An integrator that equips distribution centres needs a warehouse autonomous mobile robot to carry loaded half pallets and crates between work benches, in aisles shared with people. Trolleys do this today, pushed by hand. The benches come in several heights, so the deck must adjust under load and hold its height without power.

The robot finds its place from ultra-wideband anchors under the roof, which must stay in view over the load. Staff use a screen and buttons at standing height. The floor is dry, dusty concrete at 5 to 35 °C. The integrator's own technicians do the service, so the electronics must come out without dismantling the lifting gear. ISO 3691-4 applies. At the docking speed of 0.3 m/s, a touch at either end must stop the robot before any fixed part of it reaches the person.

The maker is a sheet-metal and machine-building shop. It has no press dies, and little money for tools.

| Target or limit | Value |
|---|---|
| Yearly volume | 120 |
| Payload | 500 kg |
| Load | half pallet 800 x 600 mm or two crates 600 x 400 mm, up to 950 mm high |
| Bench heights to meet | 440 to 485 mm |
| Time from lowest to highest, loaded | 6 s at most |
| Speed on the level | 1.5 m/s |
| Ramps | short, dry, up to 7° |
| Dips and steps in the floor | 10 mm |
| Length, width, height | 1200, 900, 2000 mm at most |
| Circle to turn in | 1400 mm at most |
| Own mass | 250 kg at most |
| Running time | 8 h shift, 48 V |
| Battery, changed by one person | 15 kg at most |
| Works cost | €18,000 at most |
| Tooling | €25,000 at most |

# The design

I start from the heaviest case. With a robot of 210 kg the floor carries 710 kg, or 7.0 kN. The ramp asks 710 × 9.81 × sin 7° = 850 N, and about 140 N more for rolling at an assumed 0.02.

**Turning in 1400 mm**

A steered wheel at one end, with a fixed axle 400 mm behind the middle, puts the far corner 961 mm from that axle. It sweeps a circle of 2.0 m. Two driven wheels in the middle turn the robot about its own centre. The rounded corners then reach 645.5 mm out, which gives a circle of 1291 mm. Four swivel casters carry the ends.

**Keeping two tyres on the floor**

Six wheels on a rigid frame would hang the driven ones over a 10 mm dip. Springs above them don't suit both loads: 2.6 kN of spring force gives grip when laden, but the empty robot weighs only 2.1 kN and would be lifted off its casters. So each driven wheel shares a rocker with a front caster. The pivot lies 165 mm ahead of the wheel and 235 mm behind the caster, so the wheel takes about 235/400 of the rocker's load, whatever that is. Laden, I estimate 2.6 kN on the two tyres together. Rubber buffers with a 6 mm gap, 130 mm from the pivot, allow 2.6° each way. A wheel can then leave the casters' line by 12 mm.

The ramp needs 990 N / 2 × 0.1 m = 49 N m at each wheel. A 2.4 N m servo through 20:1 gives 45 N m rated and 90 peak, so ramps must be short. A tyre passes on about 0.6 × 1.3 kN × 0.1 m = 78 N m, and I set the drives to 70. At 3000 rpm the 200 mm wheel runs 1.57 m/s. The 4 N m brake holds 80 N m at the wheel, where the ramp asks 42.

A wheel straight on the gearbox's 20 mm shaft would be simpler. Allow 1.5 kN down and 0.9 kN sideways, and the shaft sees about 160 N m, or 200 MPa, reversing every turn beside a keyway. I put the wheel on two 6009 bearings on a hollow standing spindle instead. A keyed flange passes through it and brings only torque.

**Half a tonne, 60 mm up**

Load and deck weigh about 5.2 kN. A scissor lift folds flat, but at 5° its actuator must push 5.2 / tan 5° = 59 kN. Four Tr20 x 4 screws need no such force. Their lead angle of 4.0° is below the friction angle of about 5.9°, so they hold without power. Four motors would also need four drives and electronic matching, so the cost aim decides for one 400 W servo and one steel-corded belt round all four screws. It gives 1.27 × 16 × 0.89 = 18 N m, and at an efficiency of 0.36 for screws, bearings and belt together that lifts 10 kN; I rate the lift at 9.5. The speed is 12.5 mm/s, so 60 mm takes 4.8 s. Two 20 mm guide rods take the side loads. The deck moves from 433 to 493 mm, and bellows close the gap below it.

**Seeing over the load**

Aerials on the base would be hidden by the load, whose top stands at 1443 mm when raised. A column at the front carries a head whose floor is at 1570 mm, with four radio boards 600 by 300 mm apart. The column also gives the screen and buttons their height. The head's shells are 3 and 4 mm ABS: 3 mm weighs 3.2 kg/m², against 11.8 for 1.5 mm steel, and this mass sits highest.

**A touch at either end**

From 0.3 m/s the robot runs 15 mm until the brakes close, taking 50 ms, and then 24 mm in reverse at an estimated 1.9 m/s². The switches open after 3 mm. That makes 42 mm. Dust may cost grip, and a stroke of 44 would need 1.7 m/s², so I give 60, which is enough down to 1.1. A foam edge that yields by 60 % would be 100 mm deep at each end, and a special part for the rounded corners. I use a steel bumper on two 16 mm shafts in long ball bushings, so that a push on a corner moves all of it. At higher speeds two laser scanners at opposite corners guard the robot, looking out through a slot from 190 to 220 mm above the floor.

**What the shop makes**

Two 5 mm S355 walls, 400 mm apart inside, form the spine. One laser cut places the pivots, motor openings, battery opening and cable holes. A frame of tubes alone would need a jigged seat for each. Tubes serve as rails and bearers. Steel sheet up to 3 mm and tube walls take rivet nuts, and thicker plate is tapped or bolted through. Holes under many screws are 8 mm, because a weldment scatters. The frame, rockers, deck and column are powder coated after welding. The wheels' spindles and the lift's screw housings and nut posts are turned from C45.

The top cover, flare, head band and lid are vacuum formed with 3° of draft. Injection tools for shells over 700 mm wide would each take more than the tooling money, and 120 sets a year don't repay them. Motors, gearboxes, bearings, screws, casters, scanners, drives and computer are bought. The lamp and radio boards are made to my own drawings.

**Cables, assembly and service**

Most cables run between the walls, with free bends to the rockers and bumpers. Leads to the screen, camera, boards and head rise inside the column. Bus and lamp plugs differ in pitch, so they can't be swapped.

The frame gets its floor units and running gear first, then the covers and the column. The 560 mm wide lift plate goes down complete through the cover's 564 mm opening. The electronics plate, 310 by 340 mm, follows through a 316 by 370 mm hatch in the lift plate. It comes out the same way once deck, guard and hatch are off, and the lift stays in. The battery slides out at the right behind a door, and the fuses are behind the left one.

**Check against the brief**

- Volume: no piece needs a press die, but that the shop can build 120 a year isn't shown; its hours per robot are to be worked out.
- Payload: the lift is rated at 9.5 kN for 5.2, and on the level each drive needs 7 of its rated 45 N m. The loaded frame is to be tested.
- Load: met; the deck is 820 by 630 mm, for the half pallet or both crates side by side, and a 950 mm load passes below the head.
- Bench heights: met, 433 to 493 mm.
- Height held without power: met by calculation; creep under vibration is to be tested.
- Anchors in view over the load: met, with the radios above 1570 mm and the load's top at 1443.
- Screen and buttons at standing height: met for the screen, its middle is about 1.1 m up. The green buttons are at 1.60 m, but the column's three are at 0.69 to 0.83, which is low. Staff are to try them, and they must move up if anyone has to stoop. The two emergency stops, at 0.28 m, are a miss: a third must be added on the column, which the model doesn't have yet.
- Lifting time: met by calculation, 4.8 s.
- Speed: met by calculation, 1.57 m/s.
- Ramps: missed where the ends are sharp, and met only with eased ends and the dust swept off. Going forward, the front casters touch the floor 196 mm behind the bumper's face. A sharp 7° foot needs 196 × 0.123 = 24 mm under the bumper, which has 18. The tyres must also drop 400 × 0.123 / 2 = 25 mm there, and can drop 12, so such ramps need new rockers, walls, skirts and front bumper, which the model that follows doesn't have. Breaks of 3° need 10 mm. The robot climbs ramps at 0.3 m/s, and they must be dry and swept. Downhill the control holds it to 0.15, as gravity takes 1.2 m/s² of the braking and leaves only 0.7 to stop after a touch. That takes 8 + 16 + 3 = 27 mm of the bumper's 60, where 0.3 m/s would take 82; on dust it could leave none.
- Dips and steps: dips with eased edges are met, with 12 mm. Sharp steps of 10 mm are missed when laden and starting from rest. The rear casters carry about 2.5 kN, and a 100 mm wheel needs 0.75 of its load to climb, or 1.9 kN. The drives push with 2 × 70 / 0.1 = 1.4 kN, so the control backs off 200 mm and crosses at 0.3 m/s, with 32 J, less the knock, and 42 from the drives' push over 30 mm, for a climb of 25. What the knock takes is to be tested; where it takes too much, the step needs a wedge.
- Size: met, 1122 long, 785 wide over the flashers and 1787 high over the beacon.
- Turning circle: met, 1291 mm.
- Mass: 210 kg by design, under the limit; to be weighed.
- Running time: to be tested. The pack holds 48 × 27 = 1296 Wh, which is 8 h at a mean of 162 W. Fully laden at full speed without a pause I estimate under 4 h, a miss, and the pack is then changed, so each robot comes with a second one, and a 10 A charger that fills the first meanwhile, in about 3 h. Neither is in the model yet.
- Battery: met, 13.5 kg.
- Touch at docking speed: 42 of 60 mm in reverse, with no fixed part beyond the bumper's face even when it is pressed home, and the stroke is enough down to 1.1 m/s². Dust may cost more grip than that, so this is to be tested on the real floor.
- ISO 3691-4: to be assessed and tested.
- Service: met; deck, guard and hatch come off, and the lift's screws, belt and motor stay in.
- Dust and 5 to 35 °C: to be tested.
- Works cost and tooling: not costed; both need a priced list of parts and tools before release. The single lift motor, laser-cut walls and vacuum-formed shells serve them.

One more weak spot comes from the rockers: going forward, the frame tips about their pivots, not about the front casters. I estimate 0.38 g with the load centred, against 0.23 g of braking. With 500 kg set 110 mm forward and raised, the two are equal, and the buffers must catch the frame. Full loads belong in the middle of the deck. An uneven pallet can do the same, so stops by button are ramped at 1 m/s², or 0.10 g, as those by scanner are. A touch still brakes at 0.23 g. Whether the buffers then stop the tipping, with such a load raised, is to be worked out and tested before release; if they don't, the pivots must move forward.

To the buyer: does any of your ramps break by more than 3° at foot or top, and can you keep them all swept?

design.py (build123d, millimetres) builds the pieces and their assembly, and ends with product, the parts list, where each made piece names the folder of its shop programs. Its other words: bodies: what moves as one, the first standing still; joins: how the copies of a body hold; joints: a tree, each at 0 in the pose drawn; stops: copies that meet at the end of a range; couples: gears, screws, belts and cables; rolls: how it runs on the floor; springs: their two ends; cables: drawn only; order: each copy with the way it comes from, and how far; show: about six seconds of the product at work; along: threaded on before the wire is fixed; slings: cloth or cord fast to two bodies; carries: the load of its use; yearly: how many are made in a year; spec: the ratings, loads, sizes and flows of such a product; drives: what moves each axis; tools: tool points with their payload. Part 1 of 5:

FILE: design.py
"""Load-on-top warehouse robot for 500 kg: two driven wheels on rockers, four casters, a lift deck, a control column and a radio head.

x runs across, y from the column end (-) to the rear (+), z up; the origin is on the floor between the drive wheels.
"""
import math

from build123d import *


# ---- Standard sizes
CLEAR = {3: 3.4, 4: 4.5, 5: 5.5, 6: 6.6, 8: 9, 10: 11}  # ISO 273 medium
PITCH = {3: 0.5, 4: 0.7, 5: 0.8, 6: 1, 8: 1.25, 10: 1.5}
CAP_HEAD = {4: (7, 3), 5: (8.5, 4), 6: (10, 5), 8: (13, 6), 10: (16, 8)}  # ISO 4762: head, key
BUTTON_HEAD = {3: (5.7, 2), 4: (7.6, 2.5), 5: (9.5, 3), 6: (10.5, 4), 8: (14, 5)}  # ISO 7380: head, key
PLAIN_WASHER, PLAIN_T = {6: (6.4, 12), 8: (8.4, 16)}, 1.6  # ISO 7089: bore, outside
RIVET_NUT = {4: (6, 10.5), 5: (7, 12), 6: (9, 14.5)}  # flush-head blind rivet nuts: hole, length
PANEL_HOLE = 22.5  # IEC 60947-5-1 buttons and lamps
STANDOFF_HOLE, STANDOFF_L, CLINCH_HOLE = 4.2, 10, 5.4  # self-clinching M3 standoff and M4 nut
FLOAT_HOLE = 8  # takes up the scatter of a weldment under an M5 flange or an M6 washer
LEAD_IN = 0.5
EDGE_BREAK = 0.3  # on the cut edges of large sheets that a hand meets; small ones are tumbled

# ---- Base, outside
HALF_W, HALF_L, CORNER_R = 363, 490, 60
SKIRT_T, PANEL_T = 2, 1.5
SKIRT_Z0, SKIRT_Z1, PANEL_Z0, PANEL_Z1 = 12, 190, 220, 316
END_SEAM, SIDE_SEAM, SEAM = 250, 350, 3
RETURN = 15  # stiffening flanges
BUMPER_SCREW_X, BUMPER_SCREW_Z = 190, 131
PANEL_SCREW_X, PANEL_SCREW_Z = 218, 297
STOP_X, STOP_Z = 282, 283
STOP_SUNK, STOP_HOLE = 17, 45  # a stop button stands on a bracket behind its corner
STOP_BRACKET_W, STOP_BRACKET_T, STOP_SCREW_X, STOP_SCREW_PITCH = 46, 2, 319, 15
SLOT_DEPTH = 48  # the end panels turn in and down to form the scanning slot's back, behind the scanners' axes
GUARD_IN, GUARD_HALF, GUARD_Z = 41, 120, 174  # the side panels turn in and down beside the drive wheels
SKIRT_END_Z = 22  # the side skirts rise toward their ends
SKIRT_SCREW_Z, SKIRT_SCREW_Y, CORNER_SCREW_Y = (51, 151), 337, (372, 412)
SIDE_PANEL_SCREW_Y = (-310, 0, 310)
SERVICE_X, SERVICE_Z, SERVICE_SUNK = (-135, -45, 45, 135), 250, 16  # isolator, charging socket, sounder and brake release key in a step of the rear panel
LIP, LIP_Z, COVER_Z, COVER_T, COVER_EDGE_R, DRAFT = 6, 307, 330, 4, 11, 3
COVER_SCREW_X, COVER_SCREW_Y, COVER_SIDE_SCREW_Y = 120, -460, (-350, 0, 350)
PLINTH_W, PLINTH_L, PLINTH_R, PLINTH_Z, PLINTH_RIM = 612, 780, 50, 370, 24  # the lift passes through the opening inside the rim
DECK_W, DECK_L, DECK_Y, DECK_Z, DECK_EDGE, DECK_T = 630, 820, 90, 433, 27, 3
LOAD_STOP_W, LOAD_STOP_H, LOAD_STOP_T = 240, 40, 4  # on the deck's front edge, behind the column
FOLD_DEPTH, FOLD_PITCH, FOLDS = 32, 17, 2
CARTON, CARTON_Y = (580, 400, 390), 200

# ---- Frame
TUBE, TUBE_WALL, SIDE_RAIL_W = 40, 3, 20
RAIL_TOP = COVER_Z - COVER_T
RAIL_X, RAIL_Y = HALF_W - PANEL_T, HALF_L - PANEL_T  # outer faces of the rails
END_RAIL_L, SIDE_RAIL_L, OUTRIGGER_Y = 514, 860, 420  # the end rails reach behind the corner panels' free ends
WALL_X, WALL_T, WALL_Z0, WALL_END = 200, 5, 15, 462
SCAN_GAP = (HALF_L - SLOT_DEPTH - 4, SKIRT_Z1 - 2, PANEL_Z0 + 3)  # the walls' ends are notched for the scanners' beams: back, bottom, top
WALL_OUT = WALL_X + WALL_T
PAN_Z, PAN_T, PAN_Y0, PAN_Y1, PAN_EDGE = 25, 3, -300, 306, 150
PAN_SLOT = (-125, 70)  # the lift motor's cables pass the rear bulkhead
END_PLATE_T, END_PLATE_Z0, END_WING_Z = 6, 52, 130
END_FACE = WALL_END + END_PLATE_T
SHELF_T, SHELF_Y0, SHELF_Y1, SHELF_Z0 = 3, 325, 430, 30
SHELF_SCREW_Y, SHELF_SCREW_Z = (426, 448), 172
GUSSET_Y, GUSSET_W = OUTRIGGER_Y - 12.5, (75, 57)  # width below and above the corner shelf
BEARER_Y0, BEARER_Y1, LIFT_END = -250, 340, 390
SEAT_T, SEAT_Y1 = 10, -330
GROMMETS, GROMMET_HOLE = ((-372, 225), (372, 225)), 32
BEARER_TIE_Y = (-100, 60)  # under the left lift bearer

# ---- Bumpers
# Each spans the robot's width with its corners, and runs on two hardened shafts in ball bushings 103 long, so a push on a corner or an edge moves all of it:
# 120 N at a corner put 300 N on each ball cage, which bears 1170, and cost 6 N of friction. Two springs hold it out with 54 N, and give 137 N at the stops.
# The bar behind the end plate lifts with it, and both switches open after 3 mm. From its docking speed of 0.3 m/s the loaded robot runs 15 until the brakes close, and stops in 24 more. The rest of the stroke is for dust: it is enough down to 1.1 m/s2.
# Nothing rigid, at any height, stands out beyond the face of a bumper that is pressed home.
BUMPER_Y, BUMPER_TRAVEL, BUMPER_LEG, BUMPER_TOP = 561, 60, 68, 31
BUMPER_Z0 = (18, 28)  # front and rear
BEAM_T, BEAM_HALF, BEAM_H, BEAM_ARM = 6, 300, 44, 30
BEAM_Y = BUMPER_Y - SKIRT_T - BEAM_T
BUMPER_ROD_X, BUMPER_ROD_Z, BUMPER_ROD_D, BUMPER_ROD_STUD, BUMPER_ROD_HOLE = 110, 165, 16, 8, 17.5  # the rods carry springs and bar, and pass the end plate freely
BUMPER_SHAFT_Z, BUMPER_SHAFT_D, BUMPER_SHAFT_L, SHAFT_TAP, SLIDE_BUSH_L = 105, 16, 181, 18, 103
BUMPER_RODS, BUMPER_SHAFTS = ([(x, z) for x in (-BUMPER_ROD_X, BUMPER_ROD_X)] for z in (BUMPER_ROD_Z, BUMPER_SHAFT_Z))
BUMPER_STOPS = [(s * x, z) for x, z in ((BUMPER_ROD_X, 65), (175, 145)) for s in (-1, 1)]
BAR_T, SWITCH_X, SWITCH_GAP, BARREL_L = 6, 55, 1, 45
SWITCH_RECESS_D, SWITCH_RECESS = 20, 1.5  # the face of a flush M12 switch, IEC 60947-5-2, stands free of the bar's steel
BUMPER_ROD_L, BUMPER_STOP_L = BEAM_Y - WALL_END, BEAM_Y - END_FACE - BUMPER_TRAVEL
SPRING_WIRE, SPRING_D, SPRING_COILS, SPRING_FREE, SPRING_L = 1.5, 21, 10, 124, BEAM_Y - END_FACE  # 0.69 N/mm
SUNK_HEAD = 13.44  # ISO 10642 M6

# ---- Running gear
AXLE_Z, TRACK, WHEEL_D, WHEEL_W, TREAD = 100, 580, 200, 50, 8
# The frame stands on the rear casters and on the pivot of two rockers, each with a drive wheel and a front caster. The pivot lies near the wheel, and high, so that braking hardly unloads it.
# The rear casters are the frame's rear tipping line: 590 kg may stand on the deck's tail edge, and under a friction of 0.85 the tyres slip before the nose lifts. Forward it tips at 0.38 g.
PIVOT_Y, PIVOT_Z, SHAFT_D, SHAFT_PLAY = -165, 175, 30, 0.08  # a bush closes by 0.035 as it is pressed in
SHAFT_BAR, SHAFT_SEAT, SEAT_PLAY = 36, 35, 0.06
BOSS_D, BOSS_X0, SHAFT_BOSS_D, BOSS_FLANGE_D, BOSS_FLANGE_T, BOSS_PCD = 50, 180, 55, 94, 8, 76
ARM_X, ARM_T, ARM_R = 245, 10, 68
BUSH_D, BUSH_L, BUSH_FLANGE, THRUST_T, ROCKER_BOSS_L, END_FLOAT = 36, 25, 3, 2, 60, 0.4
ROCKER_MID = ARM_X + ARM_T / 2
SHOULDER_X = ROCKER_MID - ROCKER_BOSS_L / 2 - BUSH_FLANGE - THRUST_T  # a rocker floats between the shaft's own shoulder and its end washer
SHAFT_END = 2 * ROCKER_MID - SHOULDER_X + END_FLOAT
WASHER_T = 5
# A drive wheel drops or rises 12 from the line of the casters, and the buffers catch the frame before its nose grounds.
BUFFER_ARM, BUFFER_GAP, BUFFER_H, STOP_BAR_L, STOP_BAR_T = 130, 6, 15, 90, 10  # a buffer ahead of and one behind the pivot
BUFFER_Z = AXLE_Z + ARM_R + BUFFER_GAP + BUFFER_H
BUFFER_X, BUFFER_D = ROCKER_MID - 2, 25  # buffer and stop bar keep clear of the drive wheel
CASTER_X, CASTER_Y, CASTER_H, CASTER_D, TRAIL, CASTER_PLATE_T = 230, 400, 130, 100, 35, 4
CASTER_HOLES, CASTER_PAD, PAD_T = (40, 30), (110, 90), 10  # caster plate 105 x 85, holes 80 x 60
SPIGOT_D, SPINDLE_FLANGE_D, SPINDLE_FLANGE_T, SPINDLE_PCD, SPINDLE_BORE = 88, 124, 7, 106, 34
BEARING_D, BEARING_OD, BEARING_W, BEARING_GAP, BEARING_X = 45, 75, 16, 8, 272  # 6009-2RS C3
LOCK_NUT_X = BEARING_X + 2 * BEARING_W + BEARING_GAP
HUB_D, HUB_X, HUB_PCD, FLANGE_T, STEM_D, STEM_X = 104, 330, 90, 8, 32, 250
SEAL_OD, SEAL_W, SEAL_X = 42, 7, 252  # DIN 3760 32 x 42 x 7
JOURNAL_PLAY, SEAT_FIT, BUSH_FIT = 0.015, 0.03, 0.04  # g6 on the standing spindle, N7 in the turning wheel, r7 on a bush
SPINDLE_NUT, SPINDLE_THREAD = (62, 12.3), 15  # GUK 45 x 1.5: outside and height
KEYWAY_DEPTH, HUB_PLAY = {6: 2.8, 5: 2.3}, 0.04  # DIN 6885-1, in the hub
# Gearboxes and motors: flange, length, pilot, bolt circle, bolt, shaft, shaft length
DRIVE_GEAR = dict(size=80, length=95, pilot=60, pcd=70, bolt=6, shaft=20, reach=40, key=6, ratio=20)
DRIVE_MOTOR = dict(size=80, length=90, pilot=70, pcd=90, bolt=6, shaft=19, reach=35, key=6, brake=30, encoder=20)
LIFT_GEAR = dict(size=60, length=70, pilot=40, pcd=52, bolt=5, shaft=14, reach=34, key=5, ratio=16)
LIFT_MOTOR = dict(size=60, length=95, pilot=50, pcd=70, bolt=5, shaft=14, reach=30, key=5, brake=30, encoder=20)
MOTOR_FLANGE_T, KEY_L = 8, {6: 28, 5: 20}

# ---- Lift
# Four Tr20 x 4 screws lock themselves (lead angle 4.0 degrees, friction angle 5.9), so the load stays up without belt or brake.
STROKE, OVERTRAVEL, SCREW_LEAD, SCREW_X, SCREW_Y = 60, 2, 4, 239, 260
HEIGHT_SENSOR, HEIGHT_SENSOR_Z = (110, -100), 295  # looks up at the deck, and ends the stroke short of the steel stops
LIFT_Z, LIFT_T = 255, 6  # underside and thickness of the lift plate
LIFT_TOP = LIFT_Z + LIFT_T
LIFT_SCREW_Y, LIFT_HALF, LIFT_FRONT = (-165, -10, 145, 300), 280, BEARER_Y0  # the strip ahead of the hatch ties the front screws together
HATCH, HATCH_Y, HATCH_T, GUARD_T, GUARD_SPACER = (316, 370), 35, 2, 1.5, 35  # the electronics plate, the servo drives and the converters come out through it
JOURNAL_D, THRUST_OD, THRUST_W = 15, 35, 16  # 3202-2RS
HOUSING_D, HOUSING_H, HOUSING_BORE, HOUSING_PCD = 62, 19, 29, 49
PULLEY_H, PULLEY_D, BELT_W, BELT_T, BELT_Z, IDLER_D = 34, 52, 15, 3.6, 271.5, 60  # HTD 5M, 36 teeth; the idlers run on the belt's back
LIFT_MOTOR_Y, IDLER_X, IDLER_Y = 345, 65, 281.5  # for a belt of 2450; the idlers take up 19 each way
NUT_Z, NUT_FLANGE, NUT_L, NUT_D, NUT_FLANGE_D, NUT_PCD, SCREW_TOP = 298, 10, 44, 36, 58, 47, 405  # bronze nut with the flange of DIN 69051
GUIDE_Y, GUIDE_D, BUSHING_L = 30, 20, 80
BUSHING_D, BUSHING_FLANGE_D, BUSHING_FLANGE, BUSHING_PCD = 32, 54, 8, 43  # as LMF20L; the bumpers' bushings have the same flange
ROD_HEAD, BALL_SEAT, BALL_RECESS, BALL_SEAT_GAP = 34, (17, 5.6), 17.5, 1  # a DIN 6319 washer pair lets a pad lean without cocking its rod
PIN, PIN_R, PIN_IN, PIN_ROOM = (5, 12), 12.5, 8, (8, 5)  # keeps a post or rod from turning with its screw; the room for it in the pad
DECK_PAD, DECK_PAD_T, RIB, RIB_WALL, RIB_X, RIB_L, RIB_PITCH = 60, 10, 30, 2, 194, 740, 260
PAD_HOLE, PAD_RECESS_D, PAD_RECESS = 10.5, 20, 3.5  # each post finds its own place under its pad before it is screwed tight
POST_TOP, DECK_SEAT = DECK_Z - DECK_T - DECK_PAD_T, DECK_Z - DECK_T - PAD_RECESS

# ---- Battery bay at the right and fuse bay at the left, behind the wheels, each with a door
BATTERY, BATTERY_X, BATTERY_Y, TRAY_T, TRAY_H, TRAY_X0 = (350, 160, 150), -35, 205, 2, 140, -75
TRAY_HALF = BATTERY[1] / 2 + 1 + TRAY_T
HINGE_Y, HINGE_GAP, LEAF_T, HINGE_SCREW_Y, HINGE_SCREW_Z = 99, 4, 3, 82, (61, 141)
LATCH_Y, SKIRT_MID = 305, (SKIRT_Z0 + SKIRT_Z1) / 2
DOOR_OPENS = 169.5
POLES, POLE_D, PLUG_Z = (-14, 14), 6, 28  # plus and minus
DATA_PINS, DATA_D = [(y, PLUG_Z + z) for y in (-3, 3) for z in (-4, 4)], 2  # the CAN bus of the pack's management board, its ground and its wake line
KEY_LIP, HANDLE = 12, (34, 110, 10)  # the tray's lip runs in a rebate of the pack, which goes in one way only; the handle's opening and its bar
MOUTH_L, MOUTH_ANGLE = 12, 30  # lead-in at the tray's mouth
FUSE_WINDOW, FUSE_WINDOW_R, FUSE_WINDOW_Z, FUSE_TRAY_PITCH = (104, 110), 15, 130, (130, 60)  # the cables' way through the left wall, and the fuse tray's screws beside it

# ---- Sensors and electrics
# Each scanner looks out across its corner, with its blind quarter in the robot, and its axis stands ahead of all that crosses its beam at that end: its 270 degrees run along the end and the flank.
SCANNER_X, SCANNER_Y, SCANNER_Z, SCANNER_TURN, SCANNER_D, SCANNER_HOLES = 306, 452, 262, -45, 70, ((-20, -6), (20, -6), (0, 18))
BRACKET_T, BRACKET_SCREW_Y, BRACKET_SCREW_Z = 3, (426, 450), 238
ALU_T, FOOT_T = 3, 3
ELECTRONICS, ELECTRONICS_Y, ELECTRONICS_Z, CABLE_SLOT, CABLE_SLOT_Y = (310, 340), 120, 185, (70, 40), 140
LUG_X, LUG_Y, LUG_W, LUG_T = 146, (-35, 102), 24, 6  # the plate's four screws stand inside the hatch's opening
IO_BOARD, RADIO_BOARD, BOARD_T = (110, 80), (70, 54), 1.6
IO_HOLES = [(x, y) for x in (-50, 50) for y in (-35, 35)]
RADIO_HOLES = [(-30, 0), (30, 0)]
IO_PLUGS = {"in": (-45, 0), "out": (45, 0), "1": (-30, -30), "2": (0, -30), "3": (30, -30), "4": (-15, 30), "5": (15, 30)}
RADIO_PLUGS = {"in": (-15, -20), "out": (15, -20)}
# Boxed units: size, and where each copy stands
FLOOR_UNITS = {"Contactor": ((50, 50, 60), [(-120, 205), (-120, 150)]), "Servo drive": ((130, 80, 35), [(-80, -95), (80, -95), (-60, 80)]),
               "Converter 24 V": ((80, 70, 35), [(70, 80)]), "Brake chopper": ((110, 36, 30), [(-75, -265)]), "Precharge unit": ((60, 40, 35), [(100, -265)])}
DOOR_UNITS = {"Busbar block": ((120, 40, 35), [(0, 320)]), "Fuse holder": ((70, 30, 35), [(0, 255)])}  # across the fuse tray's floor, and out toward its door
CHEEK_UNITS = {"Release unit": ((100, 36, 45), [(-275, 95)])}  # on the fuse tray's rear cheek
SHELF_UNITS = {"Computer": ((170, 110, 50), [(0, 15)]), "Safety controller": ((140, 80, 50), [(0, 230)]),
               "Converter 12 V": ((70, 50, 30), [(-90, 115)]), "Inertial sensor": ((40, 40, 20), [(90, 115)])}
HEAD_UNITS = {"Wi-Fi client": ((100, 70, 30), [(170, 60)])}
UNITS = {**FLOOR_UNITS, **DOOR_UNITS, **CHEEK_UNITS, **SHELF_UNITS, **HEAD_UNITS}

# ---- Column
COLUMN_W, COLUMN_D, COLUMN_Y, COLUMN_TOP = 320, 110, -391, 1405
COLUMN_FRONT = COLUMN_Y - COLUMN_D / 2
COLUMN_Z0, COLUMN_FOOT_T = COVER_Z + 0.5, 8
FOOT_PLAY = 0.5  # at each side of the foot, inside the coated shell
POST_X, POST_Y = COLUMN_W / 2 - PANEL_T - TUBE / 2, COLUMN_D / 2 - PANEL_T - TUBE / 2
POST_Z0 = RAIL_TOP + COLUMN_FOOT_T
POST_MID = (POST_Z0 + COLUMN_TOP) / 2
SHELL_SCREWS, BACK_SCREWS = (-466, -155, 155, 466), (-450, -180, 180, 450)  # from the posts' middle
FOOT_BOLTS, FOOT_WINDOW = [(x, y) for x in (-95, 95) for y in (-40, 40)], (140, 64)
BUTTON_X, BUTTON_Z = -80, (827, 757, 687)
GAUGE, GAUGE_Z = (78, 28), 914
CLIP_W, CLIP_T, CLIP_ROOT, CLIP_BARB, CLIP_ROOM, CLIP_GRIP = 10, 1, 14, 0.7, 1.4, PANEL_T + 0.2  # the gauge's two clips
SLOT, SLOT_Z, CAMERA, WINDOW_T = (18, 90), 1331, 25, 2
CONSOLE_H, CONSOLE_Z, CONSOLE_OUT, CONSOLE_TILT, CONSOLE_T = 226, 1109, 30, 8, 2
CONSOLE_SCREWS = [(x, y) for x in (-152, 0, 152) for y in (-101, 101)]
SCREEN, SCREEN_DROP, VESA = (248, 150, 9), 4, 75
IO_Z, TIE_Z = 800, (470, 700, 930, 1160)

# ---- Head
COLLAR_W, COLLAR_R, COLLAR_Z, KNEE_R, BEAD = 396, 40, 1410, 30, 3
COLLAR_D = COLUMN_D - 2 * BEAD  # its plate is flush with the column's front and back
KNEE_Z, FLARE_RIM = 1462, 11
REAR_KNEE_Z, REAR_SHOULDER = 1490, (75, 1508)
HEAD_W, HEAD_D, HEAD_R, HEAD_Y, HEAD_Z, HEAD_T = 746, 386, 20, -286, 1570, 3  # with its buttons it stays behind the bumper's stroke
BAND_DRAFT = 3  # collar and band lean out, to leave their forming tools
LID_OVER, LID_H, LID_Z, LID_T, LID_EDGE_R = 10, 15, 1660, 4, 7
HEAD_PILLARS = [(x, y) for x in (-95, 95) for y in (-35, 35)]
HEAD_PILLAR_D, SPIGOT, SPIGOT_HOLE = 20, 14, 14.5  # the spigots pass the plastic, so that the screws clamp metal
HEAD_WAYS, WAY_D = [(-40, 0), (0, 0), (40, 0)], 25  # cable holes
SPACERS, SPACER_L = [(x, y) for x in (-240, 240) for y in (-130, 130)], 80
RADIOS, HEAD_IO = [(-300, -150), (300, -150), (300, 150), (-300, 150)], (-150, 60)
ANTENNA_Z = HEAD_Z + HEAD_T + ALU_T
GO_X, GO_Z, FLASHER_Z = 218, 1604, 1600
EYE_Z, EYE_HOLE, EYE_SCREWS = 1533, 18, [(x, y) for x in (-15, 15) for y in (-15, 15)] + [(-30, 0), (30, 0)]
BEACON_D, BEACON_FOOT, BEACON_H = 54, 23, 127

UP, DOWN, RIGHT, LEFT, BACK, FRONT = (0, 0, 1), (0, 0, -1), (1, 0, 0), (-1, 0, 0), (0, 1, 0), (0, -1, 0)
SIDES = (-1, 1)
CUT = Mode.SUBTRACT


# ======== Features
def level(z):
    """Sketch plane (x, y), facing up."""
    return Plane.XY.offset(z)


def across(y):
    """Sketch plane (x, z), facing the front."""
    return Plane.XZ.offset(-y)


def along(x):
    """Sketch plane (y, z), facing right."""
    return Plane.YZ.offset(x)


def grid(x, y, x0=0, y0=0):
    return [(x0 + a, y0 + b) for a in (-x, x) for b in (-y, y)]


def circle(d, count, start=0):
    turns = [math.radians(start + 360 * k / count) for k in range(count)]
    return [(d / 2 * math.cos(a), d / 2 * math.sin(a)) for a in turns]


def shifted(spots, x, y):
    return [(a + x, b + y) for a, b in spots]


def boss(plane, spots, d, height, mode=Mode.ADD):
    with BuildSketch(plane) as sketch:
        with Locations(*spots):
            Circle(d / 2)
    extrude(sketch.sketch, amount=height, mode=mode)


def drill(plane, spots, d, depth):
    boss(plane, spots, d, -depth, CUT)


def rivet_holes(plane, spots, size, depth):
    drill(plane, spots, RIVET_NUT[size][0], depth)


def pad(plane, spots, w, h, height, r=0, mode=Mode.ADD):
    """Rectangles w x h about the spots, with corner radius r."""
    with BuildSketch(plane) as sketch:
        with Locations(*spots):
            RectangleRounded(w, h, r) if r else Rectangle(w, h)
    extrude(sketch.sketch, amount=height, mode=mode)


def block(x0, x1, y0, y1, z0, z1, r=0, mode=Mode.ADD):
    pad(level(z0), [((x0 + x1) / 2, (y0 + y1) / 2)], abs(x1 - x0), abs(y1 - y0), z1 - z0, r, mode)


def slot(plane, spots, length, width, depth, angle=0):
    with BuildSketch(plane) as sketch:
        with Locations(*spots):
            SlotOverall(length, width, rotation=angle)
    extrude(sketch.sketch, amount=-depth, mode=CUT)


def hexagon(z, flats, height, mode=Mode.ADD):
    with BuildSketch(level(z)) as sketch:
        RegularPolygon(flats / 2, 6, major_radius=False)
    extrude(sketch.sketch, amount=height, mode=mode)


def outline(points):
    """A face through (u, v) or (u, v, corner radius)."""
    face = Face(Wire.make_polygon([p[:2] for p in points]))
    for p in points:
        if len(p) > 2 and p[2]:
            face = face.fillet_2d(p[2], [face.vertices().sort_by_distance((*p[:2], 0))[0]])
    return face


def prism(plane, points, height, mode=Mode.ADD):
    extrude(plane * outline(points), amount=height, dir=plane.z_dir, mode=mode)


def fold(plane, points, t, length, r=None):
    """Bent sheet: points run along one face, the metal lies to their left; r is the inner radius."""
    spots, r = [Vector(*p) for p in points], r or t
    ways = [(b - a).normalized() for a, b in zip(spots, spots[1:])]
    near, far = [], []
    for spot, u, v in zip(spots, ways[:1] + ways, ways + ways[-1:]):
        turn = u.cross(v).Z
        radii = (0, 0) if abs(turn) < 1e-6 else (r + t, r) if turn > 0 else (r, r + t)
        inner = spot + Vector(-u.Y - v.Y, u.X + v.X) * (t / (1 + u.dot(v)))
        near.append((spot.X, spot.Y, radii[0]))
        far.append((inner.X, inner.Y, radii[1]))
    prism(plane, near + far[::-1], length)


def spin(profile, mode=Mode.ADD):
    """Revolves (diameter, z) or (diameter, z, chamfer) about z."""
    spots, points = [Vector(p[0] / 2, p[1]) for p in profile], []
    for k, spot in enumerate(spots):
        sides = (spots[k - 1], spots[(k + 1) % len(spots)])
        points += [spot + (s - spot).normalized() * profile[k][2] for s in sides] if len(profile[k]) > 2 else [spot]
    revolve(Plane.XZ * Face(Wire.make_polygon(points)), Axis.Z, mode=mode)


def sleeve(bore, d, z0, z1, edge=0):
    spin([(w, z, edge) if edge and w else (w, z) for w, z in ((bore, z0), (d, z0), (d, z1), (bore, z1))])


def tube(w, h, length, wall=TUBE_WALL):
    """Hollow section about the z axis, its middle at the origin."""
    pad(level(-length / 2), [(0, 0)], w, h, length, wall + 2)
    pad(level(-length / 2), [(0, 0)], w - 2 * wall, h - 2 * wall, length, 2, CUT)


def drafted(z0, z1, w, l, r, taper, y=0):
    with BuildSketch(level(z0)) as sketch:
        with Locations((0, y)):
            RectangleRounded(w, l, r)
    extrude(sketch.sketch, amount=z1 - z0, taper=taper)


def edges_at(part, z):
    return [e for e in part.edges() if abs(e.bounding_box().min.Z - z) + abs(e.bounding_box().max.Z - z) < 0.01]


def break_edges(part, t, size, where=lambda spot: True):
    """Chamfers the outline of a sheet, t thick, on both faces; the break on holes and corner reliefs isn't drawn. Size 0 leaves it as cut."""
    if size:
        normals = {}
        for face in part.faces():
            for edge in face.outer_wire().edges():
                normals.setdefault(edge, []).append(face.normal_at(edge @ 0.5))
        chamfer([edge for edge, n in normals.items() if len(n) == 2 and n[0].dot(n[1]) < 0.5 and edge.length > 4 * t and where(edge @ 0.5)], size)


def at(x=0, y=0, z=0, way=UP, side=None):
    """A place whose z axis points along way and whose x axis along side."""
    return Plane((x, y, z), side or (BACK if way[0] else RIGHT), way).location


def on(places, spots, z=0, way=UP):
    return [place * at(x, y, z, way) for place in places for x, y in spots]


def raised(places, z, way=UP):
    return on(places, [(0, 0)], z, way)


# Where the lift's parts stand, and the screw holes of the boxed units
JACKS = grid(SCREW_X, SCREW_Y, 0, DECK_Y)
GUIDES = [(s * SCREW_X, GUIDE_Y) for s in SIDES]
IDLERS = [(s * IDLER_X, IDLER_Y) for s in SIDES]
BEARER_X = WALL_X - TUBE / 2
SOCKET_HOLES = grid(8, 45, BATTERY_X - 18, BATTERY_Y)
COVER_SCREWS = [(s * COVER_SCREW_X, COVER_SCREW_Y) for s in SIDES] + [(s * (RAIL_X - SIDE_RAIL_W / 2), y) for s in SIDES for y in COVER_SIDE_SCREW_Y]
GUARD_SCREWS = grid(HATCH[0] / 2 - 20, HATCH[1] / 2 + 12, 0, HATCH_Y)
PLATE_SCREWS = [(s * LUG_X, y) for s in SIDES for y in LUG_Y]
FUSE_TRAY_SCREWS = grid(FUSE_TRAY_PITCH[0] / 2, FUSE_TRAY_PITCH[1] / 2, BATTERY_Y, FUSE_WINDOW_Z - 10)
SWITCHES = [(s * SWITCH_X, 0) for s in SIDES]
LIFT_SCREWS = [(s * BEARER_X, y) for s in SIDES for y in LIFT_SCREW_Y]
HEAD_OFFSET, RAIL_MID = COLUMN_Y - HEAD_Y, RAIL_TOP - TUBE / 2


def feet(size):
    return [(s * (size[0] / 2 + 6), 0) for s in SIDES]


def unit_holes(units):
    return [hole for size, spots in units.values() for spot in spots for hole in shifted(feet(size), *spot)]


# ======== Frame
def side_wall():
    rail, notch, (back, low, high) = RAIL_Y - TUBE, RAIL_TOP - TUBE, SCAN_GAP
    front, rear = CASTER_H + PAD_T + 20, CASTER_H + PAD_T  # the front caster rises with its rocker
    end = [(WALL_END, low), (back, low, 3), (back, high, 3), (WALL_END, high), (WALL_END, notch), (rail, notch), (rail, RAIL_TOP)]
    prism(along(0), [(PAN_Y0 - 2, WALL_Z0, 5), (PAN_Y1 + 2, WALL_Z0, 5), (PAN_Y1 + 2, rear - 25, 10), (PAN_Y1 + 27, rear, 10), (WALL_END, rear), *end,
                     (LIFT_END + 6, RAIL_TOP, 3), (LIFT_END + 6, LIFT_Z, 3), (BEARER_Y0 - 5, LIFT_Z, 10), (SEAT_Y1 + 5, RAIL_TOP, 5), *[(-p[0], *p[1:]) for p in end[::-1]],
                     (-WALL_END, front), (PAN_Y0 - 34, front, 10), (PAN_Y0 - 2, front - 32, 10)], WALL_T)
    pad(along(0), [(0, AXLE_Z - 2)], 112, 130, WALL_T, 20, CUT)  # motor
    drill(along(WALL_T), [(PIVOT_Y, PIVOT_Z)], SHAFT_BOSS_D + 0.4, WALL_T)
    drill(along(WALL_T), shifted(circle(BOSS_PCD, 4, 45), PIVOT_Y, PIVOT_Z), CLEAR[8], WALL_T)
    drill(along(WALL_T), GROMMETS, GROMMET_HOLE, WALL_T)
    drill(along(WALL_T), [(s * y, SHELF_SCREW_Z) for s in SIDES for y in SHELF_SCREW_Y], CLEAR[6], WALL_T)


def make_closed_side_wall():
    with BuildPart() as wall:
        side_wall()
        drill(along(WALL_T), [(-y, BRACKET_SCREW_Z) for y in BRACKET_SCREW_Y], FLOAT_HOLE, WALL_T)  # room to level the scanner
        pad(along(0), [(BATTERY_Y, FUSE_WINDOW_Z)], *FUSE_WINDOW, WALL_T, FUSE_WINDOW_R, CUT)
        drill(along(WALL_T), FUSE_TRAY_SCREWS, 5, WALL_T)
    return wall.part


def make_side_wall():
    with BuildPart() as wall:
        side_wall()
        drill(along(WALL_T), [(y, BRACKET_SCREW_Z) for y in BRACKET_SCREW_Y], FLOAT_HOLE, WALL_T)
        pad(along(0), [(BATTERY_Y, PAN_Z + 80)], 2 * TRAY_HALF + 2, 160, WALL_T, 2.5, CUT)  # battery
    return wall.part


def make_floor_pan():
    """Its ends stand up as bulkheads between the casters and the electrics."""
    with BuildPart() as pan:
        fold(along(-WALL_X), [(PAN_Y0, PAN_EDGE), (PAN_Y0, -PAN_T), (PAN_Y1, -PAN_T), (PAN_Y1, PAN_EDGE)], PAN_T, 2 * WALL_X)
        pad(level(0), [(110, BATTERY_Y)], 130, 120, -PAN_T, 15, CUT)  # covered by the tray
        slot(across(PAN_Y1 - PAN_T), shifted([PAN_SLOT], 0, -PAN_Z), *CABLE_SLOT, PAN_T)
        rivet_holes(level(0), unit_holes(FLOOR_UNITS), 4, PAN_T)
        rivet_holes(level(0), SOCKET_HOLES, 5, PAN_T)
    return pan.part


def make_end_plate():
    """Carries a bumper, and ends below the scanning slot."""
    tongue, wing = BUMPER_ROD_X + 35, WALL_OUT + 8
    right = [(tongue, END_PLATE_Z0, 10), (tongue, END_WING_Z, 15), (wing, END_WING_Z, 3), (wing, SCAN_GAP[1], 3)]
    with BuildPart() as plate:
        prism(across(0), right + [(-x, z, r) for x, z, r in right[::-1]], END_PLATE_T)
        pad(across(0), [(0, BUMPER_SHAFT_Z)], 140, 60, END_PLATE_T, 15, CUT)
        drill(across(-END_PLATE_T), BUMPER_STOPS, 6, END_PLATE_T)
        drill(across(-END_PLATE_T), BUMPER_RODS, BUMPER_ROD_HOLE, END_PLATE_T)
        drill(across(-END_PLATE_T), BUMPER_SHAFTS, BUSHING_D + 0.6, END_PLATE_T)
        drill(across(-END_PLATE_T), [hole for spot in BUMPER_SHAFTS for hole in shifted(circle(BUSHING_PCD, 4, 45), *spot)], 5, END_PLATE_T)
    return plate.part


def make_end_rail():
    """Along its z; its x points out of the robot, its y up."""
    with BuildPart() as rail:
        tube(TUBE, TUBE, END_RAIL_L)
        rivet_holes(along(TUBE / 2), [(PANEL_SCREW_Z - RAIL_TOP + TUBE / 2, s * PANEL_SCREW_X) for s in SIDES], 6, TUBE_WALL)
        rivet_holes(across(TUBE / 2 - TUBE_WALL), [(-COVER_SCREW_Y - RAIL_Y + TUBE / 2, s * COVER_SCREW_X) for s in SIDES], 5, TUBE_WALL)
    return rail.part


def make_side_rail():
    spots = [*SIDE_PANEL_SCREW_Y, *(s * y for s in SIDES for y in CORNER_SCREW_Y)]
    with BuildPart() as rail:
        tube(SIDE_RAIL_W, TUBE, SIDE_RAIL_L)
        rivet_holes(along(SIDE_RAIL_W / 2), [(PANEL_SCREW_Z - RAIL_TOP + TUBE / 2, z) for z in spots], 5, TUBE_WALL)
        rivet_holes(across(TUBE / 2 - TUBE_WALL), [(0, y) for y in COVER_SIDE_SCREW_Y], 5, TUBE_WALL)
    return rail.part


OUTRIGGER_L = RAIL_X - SIDE_RAIL_W - WALL_OUT


def make_outrigger():
    """Its z points out of the side, its x out of the end; at two corners the holes take a stop button's bracket."""
    with BuildPart() as outrigger:
        tube(TUBE, TUBE, OUTRIGGER_L)
        rivet_holes(along(TUBE / 2), [(s * STOP_SCREW_PITCH / 2, STOP_SCREW_X - WALL_OUT - OUTRIGGER_L / 2) for s in SIDES], 5, TUBE_WALL)
    return outrigger.part


BEARER_L, BEARER_MID = BEARER_Y1 - BEARER_Y0, (BEARER_Y0 + BEARER_Y1) / 2


def make_lift_bearer():
    with BuildPart() as bearer:
        tube(TUBE, TUBE, BEARER_L)
        rivet_holes(across(TUBE / 2 - TUBE_WALL), [(0, y - BEARER_MID) for y in LIFT_SCREW_Y], 6, TUBE_WALL)
    return bearer.part


def make_column_seat():
    with BuildPart() as seat:
        block(-WALL_X, WALL_X, TUBE - RAIL_Y - COLUMN_Y, SEAT_Y1 - COLUMN_Y, -SEAT_T, 0, 2)
        pad(level(0), [(0, 0)], *FOOT_WINDOW, -SEAT_T, 15, CUT)
        drill(level(0), FOOT_BOLTS, 10, SEAT_T)
    return seat.part


def make_caster_pad():
    with BuildPart() as plate:
        pad(level(0), [(0, 0)], *CASTER_PAD, PAD_T, 6)
        drill(level(PAD_T), grid(*CASTER_HOLES), 10, PAD_T)
    return plate.part


def make_gusset():
    """Runs from a rear caster's pad up to the outrigger; the corner shelf lies on its step."""
    (low, high), step, height = GUSSET_W, SKIRT_Z1 - SHELF_T - CASTER_H - PAD_T, RAIL_TOP - TUBE - CASTER_H - PAD_T
    with BuildPart() as gusset:
        prism(across(WALL_T / 2), [(8, 0), (low, 0), (low, step), (high, step, 5), (high, height), (8, height), (0, height - 8), (0, 8)], WALL_T)
    return gusset.part


def make_stop_bar():
    """Holds one buffer over a rocker."""
    root, tip = WALL_OUT - BUFFER_X, BUFFER_D / 2
    with BuildPart() as bar:
        prism(level(0), [(root, -STOP_BAR_L / 2), (tip, -tip, 5), (tip, tip, 5), (root, STOP_BAR_L / 2)], STOP_BAR_T)
        drill(level(STOP_BAR_T), [(0, 0)], 8, STOP_BAR_T)
    return bar.part


def make_plate_lug():
    """Reaches in from a side wall, under the electronics plate."""
    with BuildPart() as lug:
        prism(level(-LUG_T), [(WALL_X - LUG_X, -LUG_W / 2), (WALL_X - LUG_X, LUG_W / 2), (-8, LUG_W / 2, 6), (-8, -LUG_W / 2, 6)], LUG_T)
        drill(level(0), [(0, 0)], 5, LUG_T)
    return lug.part


def corner_shelf():
    """The floor of the scanning slot at the rear right corner; its flange carries the skirts."""
    face, front = HALF_W - SKIRT_T, HALF_L - SKIRT_T - 0.5
    outer, inner, lug0, lug1 = face - 3 * SHELF_T, WALL_OUT + 3 * SHELF_T, SHELF_SCREW_Y[0] - 11, SHELF_SCREW_Y[1] + 11
    bay_x = ROCKER_MID + 18  # the gusset passes here, and at the front the rocker
    fold(across(SHELF_Y1), [(face, SHELF_Z0), (face, SKIRT_Z1), (outer, SKIRT_Z1)], SHELF_T, SHELF_Y1 - SHELF_Y0)
    fold(across(lug1), [(inner, SKIRT_Z1), (WALL_OUT, SKIRT_Z1), (WALL_OUT, SHELF_SCREW_Z - 10)], SHELF_T, lug1 - lug0)
    prism(level(SKIRT_Z1), [(inner, lug0), (bay_x, lug0, 6), (bay_x, SHELF_Y0, 3), (outer, SHELF_Y0), (outer, front, 50), (END_SEAM + 2, front, 2), (END_SEAM + 2, lug1), (inner, lug1)], -SHELF_T)
    rivet_holes(along(WALL_OUT + SHELF_T), [(y, SHELF_SCREW_Z) for y in SHELF_SCREW_Y], 6, SHELF_T)
    rivet_holes(along(face), [(y, z) for y in (SKIRT_SCREW_Y, *CORNER_SCREW_Y) for z in SKIRT_SCREW_Z], 5, SHELF_T)


def make_corner_shelf():
    with BuildPart() as shelf:
        corner_shelf()
    return shelf.part


def make_mirrored_shelf():
    with BuildPart() as shelf:
        corner_shelf()
        mirror(about=Plane.YZ, mode=Mode.REPLACE)
    return shelf.part


SET_SCREW_Z, BOSS_L = 10, WALL_OUT - BOSS_X0


def make_shaft_boss():
    """Slid over the shaft's end, which lines the two up; four M8 through the wall then draw its tapped flange tight."""
    top = BOSS_L + BOSS_FLANGE_T
    with BuildPart() as hub:
        spin([(SHAFT_SEAT, 0, 1), (SHAFT_BOSS_D, 0, 1), (SHAFT_BOSS_D, BOSS_L), (BOSS_FLANGE_D, BOSS_L), (BOSS_FLANGE_D, top, 1), (SHAFT_SEAT, top, 1)])
        drill(along(SHAFT_BOSS_D / 2), [(0, SET_SCREW_Z)], 8, SHAFT_BOSS_D / 2)
        drill(level(top), circle(BOSS_PCD, 4, 45), 8, BOSS_FLANGE_T)
    return hub.part


# ======== Rockers and drives
SHAFT_BODY = BOSS_X0 - 5


def make_cross_shaft():
    journal, seat = SHAFT_D - SHAFT_PLAY, SHAFT_SEAT - SEAT_PLAY
    half = [(SHAFT_BAR, SHAFT_BODY - 1), (seat, SHAFT_BODY), (seat, SHOULDER_X, LEAD_IN), (journal, SHOULDER_X), (journal, SHAFT_END, 1), (10, SHAFT_END), (10, SHAFT_END - 22),
            (8.5, SHAFT_END - 22), (8.5, SHAFT_END - 28), (0, SHAFT_END - 28)]
    with BuildPart() as shaft:
        spin(half + [(p[0], -p[1], *p[2:]) for p in half[::-1]])
    return shaft.part


def make_end_washer():
    with BuildPart() as washer:
        sleeve(CLEAR[10], 46, 0, WASHER_T)
    return washer.part


def make_rocker_arm():
    """In its xy plane, about the drive axle; x runs to the rear."""
    seat, neck, tip = CASTER_H + PAD_T - AXLE_Z, CASTER_PAD[1] / 2 - CASTER_Y, -CASTER_Y - 38
    belly, crown = ARM_R - 56, PIVOT_Z - AXLE_Z + 40  # the neck is 56 deep: a caster turned sideways twists it
    with BuildPart() as arm:
        prism(level(0), [(0, ARM_R), (PIVOT_Y + 108, ARM_R, 20), (PIVOT_Y + 22, crown, 40), (PIVOT_Y - 22, crown, 40), (PIVOT_Y - 108, ARM_R, 20), (20 - CASTER_Y, ARM_R, 20),
                         (tip, ARM_R - 12, 4), (tip, seat), (neck, seat), (neck, belly, 6), (PIVOT_Y, belly, 60), (-34, -58), (0, -58)], ARM_T)
        boss(level(0), [(0, 0)], 2 * ARM_R, ARM_T)
        drill(level(ARM_T), [(0, 0)], SPIGOT_D, ARM_T)
        drill(level(ARM_T), [(PIVOT_Y, PIVOT_Z - AXLE_Z)], BOSS_D + 0.4, ARM_T)
        drill(level(ARM_T), circle(SPINDLE_PCD, 6), 8, ARM_T)
    return arm.part


def make_rocker_boss():
    with BuildPart() as hub:
        sleeve(BUSH_D, BOSS_D, -ROCKER_BOSS_L / 2, ROCKER_BOSS_L / 2, 1)
    return hub.part


def make_spindle():
    """z = 0 is the gearbox's face."""
    flange, seat, nut = ARM_T + SPINDLE_FLANGE_T, BEARING_X - ARM_X, LOCK_NUT_X - ARM_X
    spigot, seal, end = SPIGOT_D - 0.04, SEAL_X + SEAL_W - ARM_X, nut + SPINDLE_THREAD
    with BuildPart() as spindle:
        spin([(DRIVE_GEAR["pilot"], 0, LEAD_IN), (spigot, 0, 1), (spigot, ARM_T), (SPINDLE_FLANGE_D, ARM_T), (SPINDLE_FLANGE_D, flange, LEAD_IN), (53, flange), (53, seat),
              (BEARING_D - JOURNAL_PLAY, seat), (BEARING_D - JOURNAL_PLAY, end, 1), (SPINDLE_BORE, end, LEAD_IN), (SPINDLE_BORE, seal),
              (SEAL_OD, seal), (SEAL_OD, 4, LEAD_IN), (DRIVE_GEAR["pilot"], 4)])  # the end is threaded M45 x 1.5
        drill(level(flange), circle(SPINDLE_PCD, 6), CLEAR[8], SPINDLE_FLANGE_T)
        drill(level(flange), circle(DRIVE_GEAR["pcd"], 4, 45), CLEAR[6], flange)
    return spindle.part


def make_bearing_spacer():
    with BuildPart() as spacer:
        sleeve(BEARING_D + 0.2, 53, 0, BEARING_GAP, 0.3)
    return spacer.part


CORE_D, WHEEL_X = WHEEL_D - 2 * TREAD, TRACK / 2


def make_wheel_core():
    """z = 0 is the middle of the tread."""
    inner, hub, half, seat = BEARING_X - WHEEL_X, HUB_X - WHEEL_X, WHEEL_W / 2, BEARING_OD - SEAT_FIT
    web = inner + BEARING_W
    with BuildPart() as core:
        spin([(seat, inner, 1), (CORE_D - 30, inner), (CORE_D - 16, -half), (CORE_D, -half), (CORE_D, half), (HUB_D, half), (HUB_D, hub, LEAD_IN),
              (seat, hub, 1), (seat, web + BEARING_GAP), (69, web + BEARING_GAP), (69, web), (seat, web)])
        drill(level(half), circle(132, 8), 20, WHEEL_W)
        drill(level(hub), circle(HUB_PCD, 6), 6, 16)
        drill(level(hub), circle(HUB_PCD, 6), 5, 20)
    return core.part


def make_tread():
    with BuildPart() as tread:
        sleeve(CORE_D, WHEEL_D, -WHEEL_W / 2, WHEEL_W / 2)
        fillet([e for e in tread.edges().filter_by(GeomType.CIRCLE) if e.radius > CORE_D / 2 + 1], 4)
    return tread.part


KEYED_L, STEM_BORE, KEYWAY_TO = 36, 26, DRIVE_GEAR["shaft"] / 2 + KEYWAY_DEPTH[DRIVE_GEAR["key"]]


def make_drive_flange():
    """z = 0 lies on the wheel's hub; the stem reaches back through the spindle to the gearbox's shaft."""
    tip, bore, key = STEM_X - HUB_X, DRIVE_GEAR["shaft"] + HUB_PLAY, DRIVE_GEAR["key"]  # F8, to slide onto the bought shaft
    with BuildPart() as flange:
        spin([(bore, tip, LEAD_IN), (STEM_D, tip, 1), (STEM_D, -2), (BEARING_OD - 0.05, -2, LEAD_IN), (BEARING_OD - 0.05, 0), (HUB_D, 0), (HUB_D, FLANGE_T, 1),
              (STEM_BORE, FLANGE_T, LEAD_IN), (STEM_BORE, tip + KEYED_L), (bore, tip + KEYED_L)])
        block(0, KEYWAY_TO, -key / 2, key / 2, tip, tip + KEYED_L, mode=CUT)  # DIN 6885 keyway
        drill(level(FLANGE_T), circle(HUB_PCD, 6), CLEAR[6], FLANGE_T)
    return flange.part

# ======== Lift
def make_lift_plate():
    top = level(LIFT_T)
    with BuildPart() as plate:
        block(-LIFT_HALF, LIFT_HALF, LIFT_FRONT, LIFT_END, 0, LIFT_T, 3)
        pad(top, [(0, HATCH_Y)], *HATCH, -LIFT_T, 20, CUT)
        drill(top, GUARD_SCREWS, 5, LIFT_T)
        drill(top, JACKS, HOUSING_BORE, LIFT_T)
        drill(top, [hole for spot in JACKS for hole in shifted(circle(HOUSING_PCD, 4, 45), *spot)], CLEAR[6], LIFT_T)
        drill(top, GUIDES, GUIDE_D + 2, LIFT_T)
        drill(top, [hole for spot in GUIDES for hole in shifted(circle(BUSHING_PCD, 4, 45), *spot)], 5, LIFT_T)
        drill(top, [(0, LIFT_MOTOR_Y)], LIFT_GEAR["pilot"] + 0.4, LIFT_T)
        drill(top, shifted(circle(LIFT_GEAR["pcd"], 4, 45), 0, LIFT_MOTOR_Y), CLEAR[5], LIFT_T)
        slot(top, IDLERS, 23, CLEAR[10], LIFT_T, 90)  # the idlers slide to tension the belt
        drill(top, LIFT_SCREWS, FLOAT_HOLE, LIFT_T)
    return plate.part


def make_hatch():
    """Shuts the belt's room from below, and keeps its dust off the electronics."""
    with BuildPart() as hatch:
        pad(level(0), [(0, HATCH_Y)], HATCH[0] + 20, HATCH[1] + 44, HATCH_T, 10)
        drill(level(HATCH_T), GUARD_SCREWS, CLEAR[5], HATCH_T)
        drill(level(HATCH_T), [HEIGHT_SENSOR], 12.5, HATCH_T)
    return hatch.part


def make_screw_housing():
    """z = 0 lies against the lift plate, which shuts the bearing in."""
    seat = THRUST_OD + 0.02  # H7: the outer ring stands still
    with BuildPart() as housing:
        spin([(seat, 0, LEAD_IN), (HOUSING_D, 0, LEAD_IN), (HOUSING_D, -HOUSING_H, 1), (HOUSING_BORE, -HOUSING_H, LEAD_IN), (HOUSING_BORE, -THRUST_W), (seat, -THRUST_W)])
        drill(level(0), circle(HOUSING_PCD, 4, 45), 6, HOUSING_H)
    return housing.part


POST_L, POST_ROOM = POST_TOP - NUT_Z - NUT_FLANGE, SCREW_TOP - NUT_Z - NUT_FLANGE + OVERTRAVEL + 1


def make_nut_post():
    """z = 0 lies on the nut's flange."""
    pocket = NUT_L - NUT_FLANGE + 2
    with BuildPart() as post:
        spin([(NUT_D, 0, LEAD_IN), (NUT_FLANGE_D, 0, LEAD_IN), (NUT_FLANGE_D, 12), (40, 12), (40, pocket + 4), (36, pocket + 12), (36, POST_L, 1), (8, POST_L),
              (8, POST_ROOM), (25, POST_ROOM), (25, pocket), (NUT_D, pocket)])
        drill(level(12), circle(NUT_PCD, 4, 45), 6, 12)
        drill(level(POST_L), [(PIN_R, 0)], PIN[0], PIN_IN)
    return post.part


ROD_Z, ROD_TOP = LIFT_TOP + BUSHING_L + OVERTRAVEL, POST_TOP - BALL_SEAT_GAP
ROD_BELOW, ROD_ABOVE = BUSHING_L + LIFT_T + STROKE + 2 * OVERTRAVEL, ROD_TOP - ROD_Z
ROD_SEAT = POST_TOP - BALL_SEAT[1] - ROD_Z


def make_guide_rod():
    """z = 0 is the shoulder, which is the deck's lower stop."""
    journal = GUIDE_D - 0.01
    with BuildPart() as rod:
        spin([(0, -ROD_BELOW + 22), (6.8, -ROD_BELOW + 22), (6.8, -ROD_BELOW + 17), (8, -ROD_BELOW + 17), (8, -ROD_BELOW), (journal, -ROD_BELOW, 1), (journal, 0), (ROD_HEAD, 0),
              (ROD_HEAD, ROD_ABOVE, LEAD_IN), (BALL_RECESS, ROD_ABOVE), (BALL_RECESS, ROD_SEAT), (8, ROD_SEAT), (8, ROD_SEAT - 17), (6.8, ROD_SEAT - 17), (6.8, ROD_SEAT - 22), (0, ROD_SEAT - 22)])
        fillet(min(edges_at(rod.part, 0), key=lambda edge: edge.radius), LEAD_IN)
        drill(level(ROD_ABOVE), [(PIN_R, 0)], PIN[0], PIN_IN)
    return rod.part


def make_stop_washer():
    with BuildPart() as washer:
        sleeve(CLEAR[8], 32, 0, WASHER_T)
    return washer.part


def tray(w, l, depth, t):
    """A shallow box, its top face at z = 0 and its four flanges down, with closed corners."""
    bend = 2 * t
    fold(across(l / 2 - bend), [(w / 2, -depth), (w / 2, 0), (-w / 2, 0), (-w / 2, -depth)], t, l - 2 * bend)
    fold(along(bend - w / 2), [(l / 2, -depth), (l / 2, 0), (-l / 2, 0), (-l / 2, -depth)], t, w - 2 * bend)
    for s in SIDES:
        block(-w / 2, w / 2, s * l / 2, s * (l / 2 - t), -depth, -bend - 0.5)
        block(s * w / 2, s * (w / 2 - t), t + 0.4 - l / 2, l / 2 - t - 0.4, -depth, -bend - 0.5)


GUARD_Y, GUARD_TOP = (LIFT_FRONT + LIFT_END) / 2, LIFT_TOP + HATCH_T + GUARD_SPACER + GUARD_T


def make_belt_guard():
    """Keeps a hand that comes in through the scanning slot from the belt and pulleys."""
    with BuildPart() as guard:
        tray(2 * LIFT_HALF, LIFT_END - LIFT_FRONT, GUARD_TOP - LIFT_TOP - 0.5, GUARD_T)
        drill(level(0), shifted(JACKS, 0, -GUARD_Y), NUT_FLANGE_D + 4, GUARD_T)
        drill(level(0), shifted(GUIDES, 0, -GUARD_Y), ROD_HEAD + 4, GUARD_T)
        drill(level(0), shifted([HEIGHT_SENSOR], 0, -GUARD_Y), 16, GUARD_T)
        drill(level(0), shifted(GUARD_SCREWS, 0, -GUARD_Y), CLEAR[5], GUARD_T)
    return guard.part


def make_deck(edge=EDGE_BREAK):
    """Takes a half pallet, 800 x 600."""
    with BuildPart() as deck:
        tray(DECK_W, DECK_L, DECK_EDGE, DECK_T)
        drill(level(0), shifted(JACKS + GUIDES, 0, -DECK_Y), PAD_RECESS_D, DECK_T)
        break_edges(deck.part, DECK_T, edge)
        if edge:
            chamfer([rim for rim in edges_at(deck.part, 0) if rim.is_closed], edge)  # the holes in the load face
    return deck.part


def make_load_stop():
    """Keeps the load off the column; z = 0 is the deck's face."""
    half = LOAD_STOP_W / 2
    with BuildPart() as stop:
        prism(across(0), [(-half, 5 - DECK_EDGE, 3), (half, 5 - DECK_EDGE, 3), (half, LOAD_STOP_H, 10), (-half, LOAD_STOP_H, 10)], LOAD_STOP_T)
    return stop.part


def make_deck_pad():
    with BuildPart() as plate:
        pad(level(0), [(0, 0)], DECK_PAD, DECK_PAD, -DECK_PAD_T, 4)
        drill(level(0), [(0, 0)], PAD_HOLE, DECK_PAD_T)
        drill(level(0), [(0, 0)], PAD_RECESS_D, PAD_RECESS)
        boss(level(-DECK_PAD_T), [(PIN_R, 0)], *PIN_ROOM, CUT)
    return plate.part


def make_long_rib():
    with BuildPart() as rib:
        tube(RIB, RIB, RIB_L, RIB_WALL)
    return rib.part


def make_cross_rib():
    with BuildPart() as rib:
        tube(RIB, RIB, 2 * RIB_X - RIB, RIB_WALL)
    return rib.part


# ======== Skirts and covers of the base
def skirt(y0, y1, flange0, flange1):
    """A skirt with its face at x = 0, turned in at top and bottom between flange0 and flange1."""
    fold(across(flange1), [(-RETURN, SKIRT_Z0), (0, SKIRT_Z0), (0, SKIRT_Z1), (-RETURN, SKIRT_Z1)], SKIRT_T, flange1 - flange0)
    block(-SKIRT_T, 0, y0, y1, SKIRT_Z0 + 3 * SKIRT_T, SKIRT_Z1 - 3 * SKIRT_T)
    for a, b in ((y0, flange0 - 3), (flange1 + 3, y1)):
        if b > a:
            block(-SKIRT_T, 0, a, b, SKIRT_Z0, SKIRT_Z1)


SIDE_END, FLANGE_END = SIDE_SEAM - SEAM, SHELF_Y0 - 8
TRAY_MOUTH = HALF_W - SKIRT_T - LEAF_T


def bumper(z0):
    """Its face is x = 0."""
    half = END_SEAM - SEAM
    fold(across(half), [(-RETURN, z0), (0, z0), (0, SKIRT_Z1), (-BUMPER_TOP, SKIRT_Z1)], SKIRT_T, 2 * half)
    drill(along(0), [(s * BUMPER_SCREW_X, BUMPER_SCREW_Z) for s in SIDES], CLEAR[6], SKIRT_T)


def make_bumper(edge=EDGE_BREAK):
    with BuildPart() as panel:
        bumper(BUMPER_Z0[0])
        break_edges(panel.part, SKIRT_T, edge)
    return panel.part


def make_rear_bumper(edge=EDGE_BREAK):
    with BuildPart() as panel:
        bumper(BUMPER_Z0[1])
        break_edges(panel.part, SKIRT_T, edge)
    return panel.part
